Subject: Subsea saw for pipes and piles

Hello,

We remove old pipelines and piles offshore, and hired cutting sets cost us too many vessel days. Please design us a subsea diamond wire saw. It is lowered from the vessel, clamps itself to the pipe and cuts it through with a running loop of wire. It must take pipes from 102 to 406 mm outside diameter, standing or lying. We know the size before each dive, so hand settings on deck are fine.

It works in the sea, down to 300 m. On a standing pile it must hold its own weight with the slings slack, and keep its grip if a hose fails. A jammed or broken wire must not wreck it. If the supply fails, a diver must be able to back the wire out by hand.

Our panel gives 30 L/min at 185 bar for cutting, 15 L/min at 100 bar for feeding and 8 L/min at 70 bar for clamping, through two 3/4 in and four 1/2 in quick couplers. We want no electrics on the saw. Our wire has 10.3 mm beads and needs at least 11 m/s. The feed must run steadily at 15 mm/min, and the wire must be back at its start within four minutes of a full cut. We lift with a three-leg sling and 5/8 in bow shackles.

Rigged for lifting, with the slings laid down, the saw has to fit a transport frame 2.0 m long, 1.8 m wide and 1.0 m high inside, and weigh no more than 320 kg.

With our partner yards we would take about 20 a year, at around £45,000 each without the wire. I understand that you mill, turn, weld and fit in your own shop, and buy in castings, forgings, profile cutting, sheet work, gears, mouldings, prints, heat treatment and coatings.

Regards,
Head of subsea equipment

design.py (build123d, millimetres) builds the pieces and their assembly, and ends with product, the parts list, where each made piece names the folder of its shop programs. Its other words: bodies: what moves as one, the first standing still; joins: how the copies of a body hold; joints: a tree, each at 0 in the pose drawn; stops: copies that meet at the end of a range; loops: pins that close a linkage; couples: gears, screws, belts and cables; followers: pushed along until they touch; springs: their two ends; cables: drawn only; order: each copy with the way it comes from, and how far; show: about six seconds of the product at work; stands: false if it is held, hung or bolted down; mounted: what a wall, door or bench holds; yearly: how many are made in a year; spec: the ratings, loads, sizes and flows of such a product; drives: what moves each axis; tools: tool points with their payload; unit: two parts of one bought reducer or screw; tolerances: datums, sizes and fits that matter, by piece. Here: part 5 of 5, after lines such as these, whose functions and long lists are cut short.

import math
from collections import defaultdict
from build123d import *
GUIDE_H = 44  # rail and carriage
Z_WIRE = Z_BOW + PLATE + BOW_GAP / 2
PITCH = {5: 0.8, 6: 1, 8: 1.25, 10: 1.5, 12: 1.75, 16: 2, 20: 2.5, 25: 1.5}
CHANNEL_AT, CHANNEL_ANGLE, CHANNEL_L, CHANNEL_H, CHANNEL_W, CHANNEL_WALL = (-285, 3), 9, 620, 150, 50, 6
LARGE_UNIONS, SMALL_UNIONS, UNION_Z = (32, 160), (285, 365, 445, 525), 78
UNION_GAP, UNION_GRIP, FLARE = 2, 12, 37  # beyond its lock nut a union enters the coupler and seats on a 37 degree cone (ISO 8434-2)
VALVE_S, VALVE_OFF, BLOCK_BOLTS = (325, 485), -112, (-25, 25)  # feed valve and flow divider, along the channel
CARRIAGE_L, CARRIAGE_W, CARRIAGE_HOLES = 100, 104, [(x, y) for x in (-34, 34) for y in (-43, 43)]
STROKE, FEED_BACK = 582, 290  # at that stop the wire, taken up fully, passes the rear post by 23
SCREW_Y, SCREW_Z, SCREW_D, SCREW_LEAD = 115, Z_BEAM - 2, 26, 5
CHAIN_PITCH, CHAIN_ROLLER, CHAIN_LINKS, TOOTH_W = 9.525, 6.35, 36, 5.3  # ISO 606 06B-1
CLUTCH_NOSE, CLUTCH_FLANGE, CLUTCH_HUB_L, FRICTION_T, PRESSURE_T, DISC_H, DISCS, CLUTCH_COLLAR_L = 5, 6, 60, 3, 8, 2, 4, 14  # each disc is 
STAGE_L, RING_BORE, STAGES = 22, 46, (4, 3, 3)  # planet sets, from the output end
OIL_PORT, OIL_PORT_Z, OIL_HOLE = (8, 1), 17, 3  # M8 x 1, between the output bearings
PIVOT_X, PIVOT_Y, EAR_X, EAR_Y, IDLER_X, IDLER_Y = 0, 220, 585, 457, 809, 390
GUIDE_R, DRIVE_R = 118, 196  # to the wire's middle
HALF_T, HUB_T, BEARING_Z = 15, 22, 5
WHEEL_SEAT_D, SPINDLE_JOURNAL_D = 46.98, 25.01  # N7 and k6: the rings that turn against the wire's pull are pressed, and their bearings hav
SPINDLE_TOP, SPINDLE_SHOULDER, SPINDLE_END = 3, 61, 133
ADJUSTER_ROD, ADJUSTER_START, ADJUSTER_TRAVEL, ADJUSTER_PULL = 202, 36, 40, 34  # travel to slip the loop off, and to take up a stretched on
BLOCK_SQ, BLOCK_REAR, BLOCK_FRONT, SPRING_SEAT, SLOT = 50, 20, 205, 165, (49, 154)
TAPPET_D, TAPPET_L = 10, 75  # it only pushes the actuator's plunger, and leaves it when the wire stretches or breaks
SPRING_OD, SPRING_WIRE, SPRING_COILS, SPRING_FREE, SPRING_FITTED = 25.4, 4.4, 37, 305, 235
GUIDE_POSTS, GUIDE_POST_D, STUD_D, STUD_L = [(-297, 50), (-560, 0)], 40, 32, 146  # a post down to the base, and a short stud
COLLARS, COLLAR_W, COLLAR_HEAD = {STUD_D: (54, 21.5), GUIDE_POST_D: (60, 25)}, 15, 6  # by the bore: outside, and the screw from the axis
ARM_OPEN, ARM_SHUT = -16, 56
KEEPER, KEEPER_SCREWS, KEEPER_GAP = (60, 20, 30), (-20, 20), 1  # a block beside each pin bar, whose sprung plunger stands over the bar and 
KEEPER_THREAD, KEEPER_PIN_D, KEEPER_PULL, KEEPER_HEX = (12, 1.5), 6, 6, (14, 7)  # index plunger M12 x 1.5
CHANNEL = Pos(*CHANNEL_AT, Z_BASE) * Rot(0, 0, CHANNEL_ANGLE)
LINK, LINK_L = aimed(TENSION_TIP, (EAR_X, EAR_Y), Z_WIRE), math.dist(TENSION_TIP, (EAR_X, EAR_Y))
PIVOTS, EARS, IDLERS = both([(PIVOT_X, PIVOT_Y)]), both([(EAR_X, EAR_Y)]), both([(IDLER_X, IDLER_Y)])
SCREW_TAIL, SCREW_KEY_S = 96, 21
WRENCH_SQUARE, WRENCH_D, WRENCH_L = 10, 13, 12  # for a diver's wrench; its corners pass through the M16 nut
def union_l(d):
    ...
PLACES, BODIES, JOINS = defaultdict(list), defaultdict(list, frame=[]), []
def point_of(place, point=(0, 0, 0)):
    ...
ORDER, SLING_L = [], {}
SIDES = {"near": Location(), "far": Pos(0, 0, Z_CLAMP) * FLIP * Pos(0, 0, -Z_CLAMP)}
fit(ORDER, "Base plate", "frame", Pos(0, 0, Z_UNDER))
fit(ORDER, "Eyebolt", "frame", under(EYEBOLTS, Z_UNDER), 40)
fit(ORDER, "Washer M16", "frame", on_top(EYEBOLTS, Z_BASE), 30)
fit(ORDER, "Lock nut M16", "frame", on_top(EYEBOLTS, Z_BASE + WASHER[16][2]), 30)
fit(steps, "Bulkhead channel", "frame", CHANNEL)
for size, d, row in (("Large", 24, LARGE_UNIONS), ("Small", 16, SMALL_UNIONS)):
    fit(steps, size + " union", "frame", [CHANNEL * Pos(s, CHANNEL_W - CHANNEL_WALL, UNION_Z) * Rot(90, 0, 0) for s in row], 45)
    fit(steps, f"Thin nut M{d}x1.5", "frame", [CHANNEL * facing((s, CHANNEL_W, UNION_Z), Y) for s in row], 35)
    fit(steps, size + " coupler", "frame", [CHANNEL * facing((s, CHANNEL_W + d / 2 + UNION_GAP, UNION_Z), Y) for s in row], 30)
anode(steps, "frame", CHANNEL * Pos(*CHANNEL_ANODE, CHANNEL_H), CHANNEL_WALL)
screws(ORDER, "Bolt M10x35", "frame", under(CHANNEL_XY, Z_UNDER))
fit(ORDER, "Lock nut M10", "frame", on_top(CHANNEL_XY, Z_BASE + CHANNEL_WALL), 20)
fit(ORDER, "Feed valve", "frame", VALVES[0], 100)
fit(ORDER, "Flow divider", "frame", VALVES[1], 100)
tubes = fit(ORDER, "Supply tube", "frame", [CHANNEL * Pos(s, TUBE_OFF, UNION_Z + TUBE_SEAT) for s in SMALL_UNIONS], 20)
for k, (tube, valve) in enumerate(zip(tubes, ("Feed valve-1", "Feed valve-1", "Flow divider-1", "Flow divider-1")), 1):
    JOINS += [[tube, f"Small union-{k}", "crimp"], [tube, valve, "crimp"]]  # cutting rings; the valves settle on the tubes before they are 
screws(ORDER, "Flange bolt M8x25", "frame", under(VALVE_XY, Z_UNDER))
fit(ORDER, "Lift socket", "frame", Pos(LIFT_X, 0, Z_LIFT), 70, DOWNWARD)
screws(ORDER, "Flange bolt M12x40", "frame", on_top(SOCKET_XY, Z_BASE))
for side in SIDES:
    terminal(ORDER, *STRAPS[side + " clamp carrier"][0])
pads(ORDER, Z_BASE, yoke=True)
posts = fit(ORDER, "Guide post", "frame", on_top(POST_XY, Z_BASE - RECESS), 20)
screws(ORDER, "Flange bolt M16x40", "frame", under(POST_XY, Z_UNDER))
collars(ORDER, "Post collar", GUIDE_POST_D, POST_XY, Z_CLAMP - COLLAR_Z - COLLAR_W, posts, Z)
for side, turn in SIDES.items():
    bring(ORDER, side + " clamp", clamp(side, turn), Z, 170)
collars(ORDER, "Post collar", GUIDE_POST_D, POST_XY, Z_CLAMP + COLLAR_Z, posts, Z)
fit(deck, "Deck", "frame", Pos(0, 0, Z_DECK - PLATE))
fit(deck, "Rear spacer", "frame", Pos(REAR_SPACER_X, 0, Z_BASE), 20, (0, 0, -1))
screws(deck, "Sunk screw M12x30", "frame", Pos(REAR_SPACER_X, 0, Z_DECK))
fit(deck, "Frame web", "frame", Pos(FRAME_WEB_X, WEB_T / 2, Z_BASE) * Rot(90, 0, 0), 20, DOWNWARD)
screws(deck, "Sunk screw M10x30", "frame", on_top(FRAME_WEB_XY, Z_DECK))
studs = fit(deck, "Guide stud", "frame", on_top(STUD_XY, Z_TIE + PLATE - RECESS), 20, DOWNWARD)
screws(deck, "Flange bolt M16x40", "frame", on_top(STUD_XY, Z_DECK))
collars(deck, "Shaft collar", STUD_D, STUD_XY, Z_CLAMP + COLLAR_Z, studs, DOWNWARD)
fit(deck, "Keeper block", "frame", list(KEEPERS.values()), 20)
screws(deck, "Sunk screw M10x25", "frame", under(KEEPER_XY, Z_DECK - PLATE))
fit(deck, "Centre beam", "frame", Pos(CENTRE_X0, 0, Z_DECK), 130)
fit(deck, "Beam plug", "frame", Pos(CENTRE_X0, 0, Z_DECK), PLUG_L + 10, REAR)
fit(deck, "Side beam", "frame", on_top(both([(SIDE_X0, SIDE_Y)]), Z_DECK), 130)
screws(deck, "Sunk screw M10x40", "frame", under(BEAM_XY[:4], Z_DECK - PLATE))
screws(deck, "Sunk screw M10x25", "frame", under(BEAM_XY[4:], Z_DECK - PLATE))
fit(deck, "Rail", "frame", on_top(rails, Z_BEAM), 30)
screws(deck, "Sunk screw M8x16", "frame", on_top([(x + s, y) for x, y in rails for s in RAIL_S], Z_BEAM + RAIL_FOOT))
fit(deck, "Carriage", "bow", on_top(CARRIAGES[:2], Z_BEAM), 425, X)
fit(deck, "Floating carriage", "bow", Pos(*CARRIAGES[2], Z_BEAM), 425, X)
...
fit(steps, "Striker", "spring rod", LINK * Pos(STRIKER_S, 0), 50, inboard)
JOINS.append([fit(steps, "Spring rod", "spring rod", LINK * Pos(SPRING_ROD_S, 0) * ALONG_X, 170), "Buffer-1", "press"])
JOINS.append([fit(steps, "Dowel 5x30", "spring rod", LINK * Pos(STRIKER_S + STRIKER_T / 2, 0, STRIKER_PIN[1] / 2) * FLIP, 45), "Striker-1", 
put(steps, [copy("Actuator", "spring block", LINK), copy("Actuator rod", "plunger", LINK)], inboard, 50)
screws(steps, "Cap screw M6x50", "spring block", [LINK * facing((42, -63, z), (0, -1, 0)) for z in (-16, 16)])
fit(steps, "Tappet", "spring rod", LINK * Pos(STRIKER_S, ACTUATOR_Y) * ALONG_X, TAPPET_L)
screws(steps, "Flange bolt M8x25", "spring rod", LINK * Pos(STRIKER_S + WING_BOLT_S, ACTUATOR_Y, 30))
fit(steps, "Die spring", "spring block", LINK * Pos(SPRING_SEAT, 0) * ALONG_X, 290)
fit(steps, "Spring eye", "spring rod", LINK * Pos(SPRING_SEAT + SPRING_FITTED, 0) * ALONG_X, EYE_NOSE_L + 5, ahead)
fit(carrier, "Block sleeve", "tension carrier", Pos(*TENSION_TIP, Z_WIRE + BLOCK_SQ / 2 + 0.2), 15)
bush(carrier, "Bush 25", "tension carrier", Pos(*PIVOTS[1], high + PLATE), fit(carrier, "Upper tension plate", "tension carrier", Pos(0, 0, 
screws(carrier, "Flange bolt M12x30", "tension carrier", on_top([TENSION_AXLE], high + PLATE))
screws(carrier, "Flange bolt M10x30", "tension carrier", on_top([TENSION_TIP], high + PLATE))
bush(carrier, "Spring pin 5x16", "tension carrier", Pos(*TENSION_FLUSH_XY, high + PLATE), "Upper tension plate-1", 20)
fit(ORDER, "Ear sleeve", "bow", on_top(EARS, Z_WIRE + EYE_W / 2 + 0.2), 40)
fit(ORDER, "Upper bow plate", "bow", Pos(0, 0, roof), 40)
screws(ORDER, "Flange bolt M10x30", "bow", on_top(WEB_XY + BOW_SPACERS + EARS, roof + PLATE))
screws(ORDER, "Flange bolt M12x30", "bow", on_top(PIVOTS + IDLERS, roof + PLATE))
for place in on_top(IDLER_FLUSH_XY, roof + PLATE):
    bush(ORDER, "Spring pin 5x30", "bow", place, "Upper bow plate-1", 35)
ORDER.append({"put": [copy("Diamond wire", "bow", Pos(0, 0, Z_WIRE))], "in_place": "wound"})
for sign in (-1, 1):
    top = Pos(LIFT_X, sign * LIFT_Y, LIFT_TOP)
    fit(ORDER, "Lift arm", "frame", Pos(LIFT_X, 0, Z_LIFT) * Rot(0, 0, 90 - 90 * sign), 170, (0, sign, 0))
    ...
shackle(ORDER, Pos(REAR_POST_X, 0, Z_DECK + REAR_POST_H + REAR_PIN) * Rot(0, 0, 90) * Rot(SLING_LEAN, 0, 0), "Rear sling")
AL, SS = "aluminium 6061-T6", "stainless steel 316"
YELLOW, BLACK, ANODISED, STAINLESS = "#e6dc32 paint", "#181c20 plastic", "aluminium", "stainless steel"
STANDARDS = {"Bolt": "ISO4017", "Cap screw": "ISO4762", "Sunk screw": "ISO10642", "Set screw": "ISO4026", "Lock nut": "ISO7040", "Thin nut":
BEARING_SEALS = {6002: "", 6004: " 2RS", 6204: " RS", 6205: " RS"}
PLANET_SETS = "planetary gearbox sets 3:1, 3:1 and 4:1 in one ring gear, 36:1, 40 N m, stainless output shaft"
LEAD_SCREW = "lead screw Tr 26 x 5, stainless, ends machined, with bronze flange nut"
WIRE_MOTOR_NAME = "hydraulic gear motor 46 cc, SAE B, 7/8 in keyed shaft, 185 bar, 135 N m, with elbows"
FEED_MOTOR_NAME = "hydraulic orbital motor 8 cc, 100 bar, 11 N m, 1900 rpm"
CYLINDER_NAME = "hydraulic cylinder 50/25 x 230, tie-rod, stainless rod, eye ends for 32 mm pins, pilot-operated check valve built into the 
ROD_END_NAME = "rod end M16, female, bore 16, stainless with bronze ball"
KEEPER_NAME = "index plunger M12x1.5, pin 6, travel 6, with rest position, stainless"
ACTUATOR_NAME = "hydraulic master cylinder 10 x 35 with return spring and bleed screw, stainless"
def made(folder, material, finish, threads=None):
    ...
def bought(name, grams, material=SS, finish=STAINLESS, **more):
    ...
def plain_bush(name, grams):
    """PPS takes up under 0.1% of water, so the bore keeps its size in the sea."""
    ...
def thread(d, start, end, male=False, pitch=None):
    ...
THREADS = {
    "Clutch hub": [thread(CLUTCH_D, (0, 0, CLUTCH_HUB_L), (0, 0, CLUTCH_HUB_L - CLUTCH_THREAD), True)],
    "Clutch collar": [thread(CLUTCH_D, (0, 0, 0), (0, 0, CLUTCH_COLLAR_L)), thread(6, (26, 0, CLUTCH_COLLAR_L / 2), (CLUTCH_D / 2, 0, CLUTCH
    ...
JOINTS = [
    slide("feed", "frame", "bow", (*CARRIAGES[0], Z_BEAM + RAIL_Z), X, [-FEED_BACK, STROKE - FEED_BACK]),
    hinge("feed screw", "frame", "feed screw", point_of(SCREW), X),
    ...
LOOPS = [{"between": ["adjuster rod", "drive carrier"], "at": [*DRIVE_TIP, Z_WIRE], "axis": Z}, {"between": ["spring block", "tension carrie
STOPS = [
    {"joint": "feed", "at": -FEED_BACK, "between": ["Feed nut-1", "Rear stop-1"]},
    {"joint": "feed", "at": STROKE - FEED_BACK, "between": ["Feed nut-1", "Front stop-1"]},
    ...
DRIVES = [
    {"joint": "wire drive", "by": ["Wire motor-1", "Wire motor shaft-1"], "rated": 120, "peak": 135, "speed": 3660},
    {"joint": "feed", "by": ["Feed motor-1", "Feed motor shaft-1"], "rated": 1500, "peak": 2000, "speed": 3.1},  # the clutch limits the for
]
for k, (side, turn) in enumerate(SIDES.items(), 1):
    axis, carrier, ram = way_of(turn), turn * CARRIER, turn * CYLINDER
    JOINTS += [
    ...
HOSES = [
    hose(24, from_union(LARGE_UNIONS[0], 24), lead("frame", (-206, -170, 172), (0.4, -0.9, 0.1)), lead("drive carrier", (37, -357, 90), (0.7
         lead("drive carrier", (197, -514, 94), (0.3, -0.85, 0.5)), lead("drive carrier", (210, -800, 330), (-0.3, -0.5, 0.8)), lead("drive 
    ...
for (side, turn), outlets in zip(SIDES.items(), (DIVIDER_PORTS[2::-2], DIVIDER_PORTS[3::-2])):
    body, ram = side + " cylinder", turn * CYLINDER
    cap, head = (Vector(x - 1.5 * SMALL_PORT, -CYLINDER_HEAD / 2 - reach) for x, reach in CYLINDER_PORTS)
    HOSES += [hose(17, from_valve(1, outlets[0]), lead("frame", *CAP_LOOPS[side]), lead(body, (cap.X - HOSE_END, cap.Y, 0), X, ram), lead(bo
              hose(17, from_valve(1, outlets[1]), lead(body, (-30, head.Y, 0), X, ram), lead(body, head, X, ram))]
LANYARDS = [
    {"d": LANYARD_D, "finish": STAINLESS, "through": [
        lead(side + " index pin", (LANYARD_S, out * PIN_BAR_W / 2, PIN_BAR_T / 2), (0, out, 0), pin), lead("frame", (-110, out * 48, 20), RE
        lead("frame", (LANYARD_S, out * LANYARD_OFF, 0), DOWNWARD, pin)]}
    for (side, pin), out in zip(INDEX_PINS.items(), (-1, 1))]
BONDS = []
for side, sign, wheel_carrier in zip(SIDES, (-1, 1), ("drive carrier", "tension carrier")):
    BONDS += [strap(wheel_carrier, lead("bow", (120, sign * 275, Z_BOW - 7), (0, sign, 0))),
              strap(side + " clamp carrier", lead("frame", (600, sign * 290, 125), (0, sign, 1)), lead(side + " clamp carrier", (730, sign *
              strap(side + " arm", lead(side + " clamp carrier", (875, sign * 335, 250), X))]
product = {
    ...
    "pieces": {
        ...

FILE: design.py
        "Supply tube": made("supply_tube", SS, STAINLESS),
        "Seat yoke": made("seat_yoke", AL, ANODISED),
        "Pad seat": made("pad_seat", AL, ANODISED),
        "Pad": made("pad", "phenolic laminate", "#b8403c plastic"),
        "Lift socket": made("lift_socket", AL, ANODISED),
        "Guide post": made("guide_post", AL, ANODISED),
        "Clamp carrier plate": made("clamp_carrier_plate", AL, YELLOW),
        "Carrier spool": made("carrier_spool", AL, ANODISED),
        "Foot pin": made("foot_pin", SS, STAINLESS),
        "Foot sleeve": made("foot_sleeve", AL, ANODISED),
        "Left arm plate": made("left_arm_plate", AL, YELLOW),
        "Arm pin": made("arm_pin", SS, STAINLESS),
        "Arm spool": made("arm_spool", AL, ANODISED),
        "Heel sleeve": made("heel_sleeve", AL, ANODISED),
        "Roller": made("roller", "stainless steel 17-4 PH, hardened", STAINLESS),
        "Roller axle": made("roller_axle", SS, STAINLESS),
        "Right arm plate": made("right_arm_plate", AL, YELLOW),
        "Deck": made("deck", AL, YELLOW),
        "Rear spacer": made("rear_spacer", AL, ANODISED),
        "Frame web": made("frame_web", AL, ANODISED),
        "Guide stud": made("guide_stud", SS, STAINLESS),
        "Stud tie": made("stud_tie", AL, ANODISED),
        "Centre beam": made("centre_beam", AL, ANODISED),
        "Beam plug": made("beam_plug", AL, ANODISED),
        "Side beam": made("side_beam", AL, ANODISED),
        "End plate": made("end_plate", AL, YELLOW),
        "Gusset": made("gusset", AL, YELLOW),
        "Rear post": made("rear_post", AL, ANODISED),
        "Reducer housing": made("reducer_housing", AL, ANODISED),
        "Bearing spacer": made("bearing_spacer", AL, ANODISED),
        "Feed block": made("feed_block", AL, ANODISED),
        "Rear stop": made("rear_stop", SS, STAINLESS),
        "Front stop": made("front_stop", SS, STAINLESS),
        "Screw bracket": made("screw_bracket", AL, ANODISED),
        "Clutch hub": made("clutch_hub", "phosphor bronze", "bronze", THREADS["Clutch hub"]),
        "Pressure plate": made("pressure_plate", SS, YELLOW),
        "Clutch collar": made("clutch_collar", SS, STAINLESS, THREADS["Clutch collar"]),
        "Pin bar": made("pin_bar", AL, ANODISED),
        "Prong": made("prong", SS, STAINLESS),
        "Keeper block": made("keeper_block", AL, ANODISED),
        "Lower bow plate": made("lower_bow_plate", AL, YELLOW),
        "Bow web": made("bow_web", AL, ANODISED),
        "Bow spacer": made("bow_spacer", AL, ANODISED),
        "Pivot post": made("pivot_post", SS, STAINLESS),
        "Ear pin": made("ear_pin", SS, STAINLESS),
        "Guide wheel half": made("guide_wheel_half", AL, ANODISED),
        "Idler axle": made("idler_axle", "duplex stainless steel 2205", STAINLESS),
        "Guide liner": made("guide_liner", "rubber NR", "#c8323c rubber"),
        "Axle sleeve": made("axle_sleeve", AL, ANODISED),
        "Guide cover": made("guide_cover", "ABS", BLACK),
        "Lower guide cover": made("lower_guide_cover", "ABS", BLACK),
        "Cover block": made("cover_block", AL, ANODISED),
        "Ear sleeve": made("ear_sleeve", AL, ANODISED),
        "Lower drive plate": made("lower_drive_plate", AL, YELLOW),
        "Bearing support": made("bearing_support", AL, ANODISED),
        "Spindle": made("spindle", SS, STAINLESS),
        "Hub sleeve": made("hub_sleeve", SS, STAINLESS),
        "Lower drive cover": made("lower_drive_cover", "ABS", BLACK),
        "Drive hub": made("drive_hub", SS, STAINLESS),
        "Drive wheel half": made("drive_wheel_half", AL, ANODISED),
        "Drive liner": made("drive_liner", "rubber NR", "black rubber"),
        "Stub axle": made("stub_axle", SS, STAINLESS),
        "Carrier spacer": made("carrier_spacer", AL, ANODISED),
        "Tip pin": made("tip_pin", SS, STAINLESS),
        "Rod end sleeve": made("rod_end_sleeve", AL, ANODISED),
        "Adjuster bar": made("adjuster_bar", AL, ANODISED),
        "Knob hub": made("knob_hub", "phosphor bronze", "nickel", THREADS["Knob hub"]),
        "Adjuster rod": made("adjuster_rod", SS, STAINLESS, THREADS["Adjuster rod"]),
        "Upper drive plate": made("upper_drive_plate", AL, YELLOW),
        "Upper drive cover": made("upper_drive_cover", "ABS", BLACK),
        "Tension plate": made("tension_plate", AL, YELLOW),
        "Upper tension plate": made("upper_tension_plate", AL, YELLOW),
        "Tension axle": made("tension_axle", SS, STAINLESS),
        "Block sleeve": made("block_sleeve", AL, ANODISED),
        "Spring block": made("spring_block", AL, ANODISED),
        "Rod guide": made("rod_guide", "phosphor bronze", "bronze"),
        "Striker": made("striker", AL, ANODISED),
        "Spring rod": made("spring_rod", SS, STAINLESS, THREADS["Spring rod"]),
        "Die spring": made("die_spring", "spring steel", "#c8323c paint"),
        "Spring eye": made("spring_eye", "phosphor bronze", "bronze", THREADS["Spring eye"]),
        "Upper bow plate": made("upper_bow_plate", AL, YELLOW),
        "Lift arm": made("lift_arm", "structural steel S355", "#56666c paint"),
        "Lift lug": made("lift_lug", SS, STAINLESS),

        **{name: {"bought": f"{STANDARDS[kind]} {size}", "material": SS, "finish": STAINLESS} for name in PLACES for kind, _, size in [name.rpartition(" ")] if kind in STANDARDS},
        **{f"Flange bolt M{d}x{length}": bought(f"hex flange bolt M{d} x {length}, stainless A4, DIN 6921", grams, threads=[thread(d, (0, 0, -2 * PITCH[d]), (0, 0, -length), True)])
           for d, length, grams in ((8, 25, 18.7), (10, 30, 32.6), (12, 30, 49.5), (12, 40, 56.9), (16, 40, 113.8))},
        **{f"Bearing {size} {race} ring": {"bought": f"BEARING {size}{seals}", "material": "stainless steel 440C"} for size, seals in BEARING_SEALS.items() for race in ("inner", "outer")},
        "Dowel 5x30": {"bought": "ISO2338 5x30", "material": SS},
        "Tappet": {"bought": f"ISO2338 {TAPPET_D}x{TAPPET_L}", "material": SS},
        **{f"Spring pin 5x{length}": bought(f"slotted spring pin ISO 13337 5 x {length}, light duty, stainless", grams) for length, grams in ((16, 0.8), (30, 1.6))},
        "Ring terminal": bought("bare ring terminal 6 mm2, M6", 2.1, "copper, tinned", "tin"),
        "Dowel 4x20": {"bought": "ISO2338 4x20", "material": SS},
        "Dowel 5x8": {"bought": "ISO2338 5x8", "material": SS},
        "Stop pin": bought("grooved pin ISO 8740, 6 x 35, stainless", 8),
        "Pad screw M10x55": bought("low head socket screw DIN 7984 M10 x 55, stainless A4", 40, threads=[thread(10, (0, 0, -29), (0, 0, -55), True)]),
        "Arm screw M16x35": bought("countersunk socket screw M16 x 35, stainless A4", 65, threads=[thread(16, (0, 0, -8.8), (0, 0, -35), True)]),
        "Collar screw": bought("set screw M6 x 12 with brass tip, stainless", 2, threads=[thread(6, (0, 0, 0), (0, 0, -12), True)]),
        "Cover O-ring": {"bought": "ORING 20x3.5", "material": "rubber NBR"},
        "Motor O-ring": {"bought": "ORING 56x1.5", "material": "rubber NBR"},
        "Bore ring 32": bought("stainless retaining ring DIN 472 for a 32 mm bore", 2.2),
        "Bore ring 42": bought("stainless retaining ring DIN 472 for a 42 mm bore", 5.4),
        "Bore ring 47": bought("stainless retaining ring DIN 472 for a 47 mm bore", 6.5),
        "Bore ring 52": bought("stainless retaining ring DIN 472 for a 52 mm bore", 8.4),
        "Shaft ring 20": bought("stainless retaining ring DIN 471 for a 20 mm shaft", 1.3),
        "Shaft ring 25": bought("stainless retaining ring DIN 471 for a 25 mm shaft", 1.9),
        "Shaft ring 32": bought("stainless retaining ring DIN 471 for a 32 mm shaft", 3.5),
        "Key 5x20": bought("parallel key DIN6885 A 5 x 5 x 20, stainless", 4),
        "Key 4x12": bought("parallel key DIN6885 A 4 x 4 x 12, stainless", 1.4),
        "Motor key": bought("square key 1/4 x 1/4 x 1-1/8 in, stainless", 9),
        "Key 8x28": bought("parallel key DIN6885 A 8 x 7 x 28, stainless", 12),
        "Bush 20": plain_bush("flanged plain bush 20 x 23 x 21.5, flange 30", 4.3),
        "Bush 25": plain_bush("flanged plain bush 25 x 28 x 16.5, flange 35", 4.2),
        "Bush 32": plain_bush("flanged plain bush 32 x 36 x 26, flange 40", 9.8),
        "Knob bush": plain_bush("flanged plain bush 22 x 25 x 11.5, flange 30", 2.6),
        "Ear bush": plain_bush("plain bush 20 x 23 x 30", 4.9),
        "Tip bush": plain_bush("plain bush 16 x 18 x 15", 1.3),
        "Friction washer": bought("thrust washer 25 x 50 x 3, oil-filled sintered bronze", 30, "sintered bronze", "bronze"),
        "Buffer": bought("urethane die spring 32 x 32, tight on a 12 mm rod, 90 Shore A", 27, "polyurethane rubber", "black rubber"),
        "Keeper body": bought(KEEPER_NAME, 16, threads=[thread(KEEPER_THREAD[0], (0, 0, -1), (0, 0, -KEEPER[1]), True, KEEPER_THREAD[1])]),
        "Keeper pin": bought(KEEPER_NAME, 16, "stainless steel pin with a pa6 knob", "black plastic"),
        "Shaft seal": bought("rotary shaft seal 15 x 26 x 7, type AS with dust lip, nbr", 5.5, "rubber NBR", "black rubber"),
        "Compensator": bought("subsea oil compensator 15 cc, spring-biased to 0.3 bar, with level pin and relief valve, M8 x 1 taper stud", 110, "acetal (POM) and stainless steel 316", "black plastic",
                              threads=[{**thread(OIL_PORT[0], (0, 0, 0), (0, 0, -9), True, OIL_PORT[1]), "taper": "1:16"}]),
        "Charge coupling": bought("test coupling with check valve and cap, M8 x 1 taper stud, stainless", 65, threads=[{**thread(OIL_PORT[0], (0, 0, 0), (0, 0, -9), True, OIL_PORT[1]), "taper": "1:16"}]),
        "Fill plug": bought("taper screw plug DIN906 M8x1, stainless, hexagon socket 4", 2.5, threads=[{**thread(OIL_PORT[0], (0, 0, 0), (0, 0, -8), True, OIL_PORT[1]), "taper": "1:16"}]),
        **{name: bought(f"clamping shaft collar {bore} x {COLLARS[bore][0]} x 15, slit, stainless", grams, threads=[thread(6, (COLLARS[bore][1], -0.8, COLLAR_W / 2), (COLLARS[bore][1], -16, COLLAR_W / 2))])
           for name, bore, grams in (("Shaft collar", STUD_D, 160), ("Post collar", GUIDE_POST_D, 170))},
        "Disc spring": bought("disc spring DIN 2093 C, 50 x 25.4 x 1.25, stainless", 14),
        "Eyebolt": bought("eye bolt M16 x 36, 700 kg, stainless", 300, threads=[thread(16, (0, 0, 0), (0, 0, -36), True)]),
        "Shackle": bought("bow shackle 5/8 in, long, 3.25 t, galvanised", 480, "steel", "zinc steel"),
        "Shackle bolt": bought("bolt of a 3.25 t bow shackle, 20 x 100, galvanised", 320, "steel", "zinc steel", threads=[thread(20, (0, 0, -60), (0, 0, -100), True)]),
        "Shackle nut": bought("locking nut of a 3.25 t bow shackle, galvanised", 70, "steel", "zinc steel", threads=[thread(20, (0, 0, 0), (0, 0, 18))]),
        "Side sling": bought("wire rope sling 14 mm with pressed eye, side leg", 900, "steel wire rope", "dark grey steel"),
        "Rear sling": bought("wire rope sling 14 mm with pressed eye, rear leg", 750, "steel wire rope", "dark grey steel"),
        "Anode": bought("zinc anode 51 mm", 180, "zinc", "zinc"),
        "Rail": bought("linear guide double rail 16 x 58, 750 long, hard anodised", 1690, "aluminium", ANODISED),
        **{name: bought("linear guide carriage 16 x 58, 100 long, polymer liners, " + kind, 750, "aluminium with polymer liners", ANODISED,
                        threads=[thread(8, (x, y, GUIDE_H), (x, y, GUIDE_H - 17)) for x, y in CARRIAGE_HOLES])
           for name, kind in (("Carriage", "adjustable"), ("Floating carriage", "floating 1 mm each way"))},
        "Feed screw": bought(LEAD_SCREW, 2550, threads=[thread(16, (0, 0, WRENCH_L - SCREW_TAIL), (0, 0, 6 - CLUTCH_HUB_L), True)]),
        "Feed nut": bought(LEAD_SCREW, 520, "bronze", "bronze"),
        "Clutch sprocket": bought("plate sprocket 06B-1, 21 teeth, bored 25.2, stainless", 100),
        "Pinion": bought("sprocket 06B-1, 15 teeth, bore 15, keyway 5, stainless", 168, threads=[thread(5, (0, 17, 12.5), (0, 7.5, 12.5))]),
        "Chain": bought(f"roller chain 06B-1, simplex, {CHAIN_LINKS} pitches, stainless", 140, finish="dark grey steel"),
        "Planet ring": bought(PLANET_SETS, 440, "steel", "steel"),
        "Output carrier": bought(PLANET_SETS, 290, "stainless steel 17-4 PH"),
        "Second carrier": bought(PLANET_SETS, 150, "steel", "steel"),
        "First carrier": bought(PLANET_SETS, 180, "steel", "steel"),
        "Input sun": bought(PLANET_SETS, 42, "steel", "steel"),
        "Feed motor": bought(FEED_MOTOR_NAME, 1700, "steel", "grey paint"),
        "Feed motor shaft": bought(FEED_MOTOR_NAME, 250, "steel", "steel"),
        "Wire motor": bought(WIRE_MOTOR_NAME, 9000, "cast iron", "#5a7078 paint"),
        "Wire motor shaft": bought(WIRE_MOTOR_NAME, 1600, "steel", "steel"),
        "Diamond wire": bought("diamond wire loop, 10.3 mm beads, 45 a metre, endless", 1500, "steel wire rope", "#c8dc3c plastic"),
        "Eye bush": bought("plain bush 32 x 36 x 30, bronze", 56, "bronze", "bronze"),
        "Grease nipple": bought("grease nipple M6, straight, stainless", 3, threads=[thread(6, (0, 0, 0), (0, 0, -5.5), True)]),
        "Grease relief": bought("grease relief fitting M6, 0.3 bar, stainless", 3, threads=[thread(6, (0, 0, 0), (0, 0, -5.5), True)]),
        "Rod end ball": bought(ROD_END_NAME, 50, "bronze", "bronze"),
        "Rod end": bought(ROD_END_NAME, 175, threads=[thread(16, (64, 0, 0), (ADJUSTER_START - 3, 0, 0))]),
        "Hand knob": bought("hand knob 50 mm, plastic, with stainless stud M10 x 30", 55, "PA6-GF30", "black plastic", threads=[thread(10, (0, 0, 0), (0, 0, -30), True)]),
        "Ball handle": bought("ball handle 25 mm with stud M8, stainless", 75, threads=[thread(8, (0, 0, 0), (0, 0, -8), True)]),
        "Actuator": bought(ACTUATOR_NAME, 480),
        "Actuator rod": bought(ACTUATOR_NAME, 30),
        "Clamp cylinder": bought(CYLINDER_NAME, 6000),
        "Cylinder rod": bought(CYLINDER_NAME, 2400, finish="chrome"),
        "Large union": bought("bulkhead union M24 x 1.5, 37 degree cone, with 5/8 in hose end, stainless", 345, threads=[thread(24, (0, 0, 0), (0, 0, -union_l(24)), True, 1.5)]),
        "Small union": bought("bulkhead union M16 x 1.5, 37 degree cone, with swivel elbow and cutting ring for 12 mm tube, stainless", 185, threads=[thread(16, (0, 0, 0), (0, 0, -union_l(16)), True, 1.5)]),
        "Large coupler": bought("hydraulic quick coupler 3/4 in, 37 degree seat, stainless", 620, finish="dark grey steel", threads=[thread(24, (0, 0, 0), (0, 0, UNION_GRIP + 1), False, 1.5)]),
        "Small coupler": bought("hydraulic quick coupler 1/2 in, 37 degree seat, stainless", 200, finish="dark grey steel", threads=[thread(16, (0, 0, 0), (0, 0, UNION_GRIP + 1), False, 1.5)]),
        "Flow divider": bought("hydraulic flow divider 50:50 with 70 bar relief valve, 15 L/min", 1500, "aluminium", ANODISED, threads=[thread(8, (x, 0, 0), (x, 0, 18)) for x in BLOCK_BOLTS]),
        "Feed valve": bought("hydraulic flow control valve, pilot-operated, 15 L/min", 750, "aluminium", ANODISED, threads=[thread(8, (x, 0, 0), (x, 0, 18)) for x in BLOCK_BOLTS]),
    },
    "tolerances": {  # the pressed bearing seats are drawn in the middle of their bands
        "Guide wheel half": {"features": [{"at": [WHEEL_SEAT_D / 2, 0, BEARING_Z + 7], "size": "JS7", "ra": 0.8}]},
        "Drive hub": {"features": [{"at": [WHEEL_SEAT_D / 2, 0, 10], "size": "JS7", "ra": 0.8}]},
        "Spindle": {"features": [{"at": [SPINDLE_JOURNAL_D / 2, 0, 7 - SPINDLE_SHOULDER], "size": "js6", "ra": 0.8}]},
    },
    "bodies": dict(BODIES),
    "joins": JOINS,
    "joints": JOINTS,
    "loops": LOOPS,
    "stops": STOPS,
    "drives": DRIVES,
    "couples": [
        {"follows": "feed screw", "drive": "feed", "ratio": -360 / SCREW_LEAD, "between": ["Feed screw-1", "Feed nut-1"], "unit": True},
        {"follows": "reducer output", "drive": "feed screw", "between": ["Pinion-1", "Clutch sprocket-1"], "belt": "Chain-1"},
        {"follows": "second planets", "drive": "reducer output", "ratio": STAGES[0], "between": ["Second carrier-1", "Output carrier-1"], "unit": True},
        {"follows": "first planets", "drive": "second planets", "ratio": STAGES[1], "between": ["First carrier-1", "Second carrier-1"], "unit": True},
        {"follows": "feed rotor", "drive": "first planets", "ratio": STAGES[2], "between": ["Input sun-1", "First carrier-1"], "unit": True},
        *({"follows": wheel, "drive": "wire drive", "between": [f"Guide liner-{k}", "Drive liner-1"], "belt": "Diamond wire-1"} for k, wheel in enumerate(("near idler", "far idler", "tension wheel"), 1)),
        {"follows": "adjuster rod", "drive": "tension knob", "ratio": -PITCH[16] / 360, "between": ["Adjuster rod-1", "Knob hub-1"]},
    ],
    "followers": [{"joint": "plunger", "between": ["Actuator rod-1", "Tappet-1"], "toward": 1}],
    "springs": [{"copy": "Die spring-1", "from": ["spring block", point_of(LINK, (SPRING_SEAT, 0, 0))], "to": ["spring rod", point_of(LINK, (SPRING_SEAT + SPRING_FITTED, 0, 0))]}],
    # No electrics: three hydraulic circuits come from the surface panel to the six couplers on the bulkhead. Its stop unloads cutting and feed; the check valves keep the clamp shut.
    # Cutting, 30 L/min at 185 bar: two 5/8 in hoses to the wire motor (610 rpm, 12.5 m/s).
    # Feed, 15 L/min at 100 bar: 12 mm tubes to the feed valve, and 3/8 in hoses on to the feed motor; the actuator's pilot line throttles that valve as the wire bows.
    # Clamp, 8 L/min at 70 bar: 12 mm tubes to the flow divider, whose relief valve caps that pressure, and 3/8 in hoses on to both ends of both cylinders.
    # Bonding: straps lead from the frame to each clamp carrier and on to its arm, and from the bow to both wheel carriers.
    "cables": HOSES + LANYARDS + BONDS,
    "tools": [{"on": "Diamond wire-1", "at": [IDLER_X + GUIDE_R, 0, Z_WIRE], "payload_kg": 0}],  # the saw carries nothing
    "order": ORDER,
    "show": [
        {"move": {"feed": -FEED_BACK, "near clamp": ARM_OPEN, "far clamp": ARM_OPEN}, "seconds": 1.2},
        {"move": {"near clamp": 24, "far clamp": 24}, "seconds": 1},
        {"move": {"wire drive": -1800, "feed": STROKE - FEED_BACK}, "seconds": 3, "steady": True},
        {"move": {"wire drive": -2520, "feed": 0}, "seconds": 1.2, "steady": True},
        {"move": {"near clamp": 0, "far clamp": 0}, "seconds": 0.6},
    ],
    "stands": False,
    "mounted": ["Side sling-1", "Side sling-2", "Rear sling-1"],  # they hang from a crane's hook, and go slack once the saw is clamped to the pipe
    "spec": {
        "grams": 240000,
        "loads": [
            *({"on": f"Idler axle-{k}", "newtons": 8800, "way": [-1, -math.copysign(1, y), 0], "at": [x, y, Z_WIRE]} for k, (x, y) in enumerate(IDLERS, 1)),  # the far one's load in a jam from above, with 5.6 kN in the wire
            *({"joint": side + " clamp", "newton_metres": 2650} for side in SIDES),
            {"joint": "feed", "newtons": 2000},  # where the clutch slips
        ],
        "flows": [{"of": "oil", "bar": bar, "in": point_of(CHANNEL, (s, CHANNEL_W + 60, UNION_Z)), "out": point_of(CHANNEL, (s, VALVE_OFF + 12, UNION_Z)), "bore": 8}
                  for s, bar in zip(SMALL_UNIONS, (100, 100, 70, 70))],
    },
}
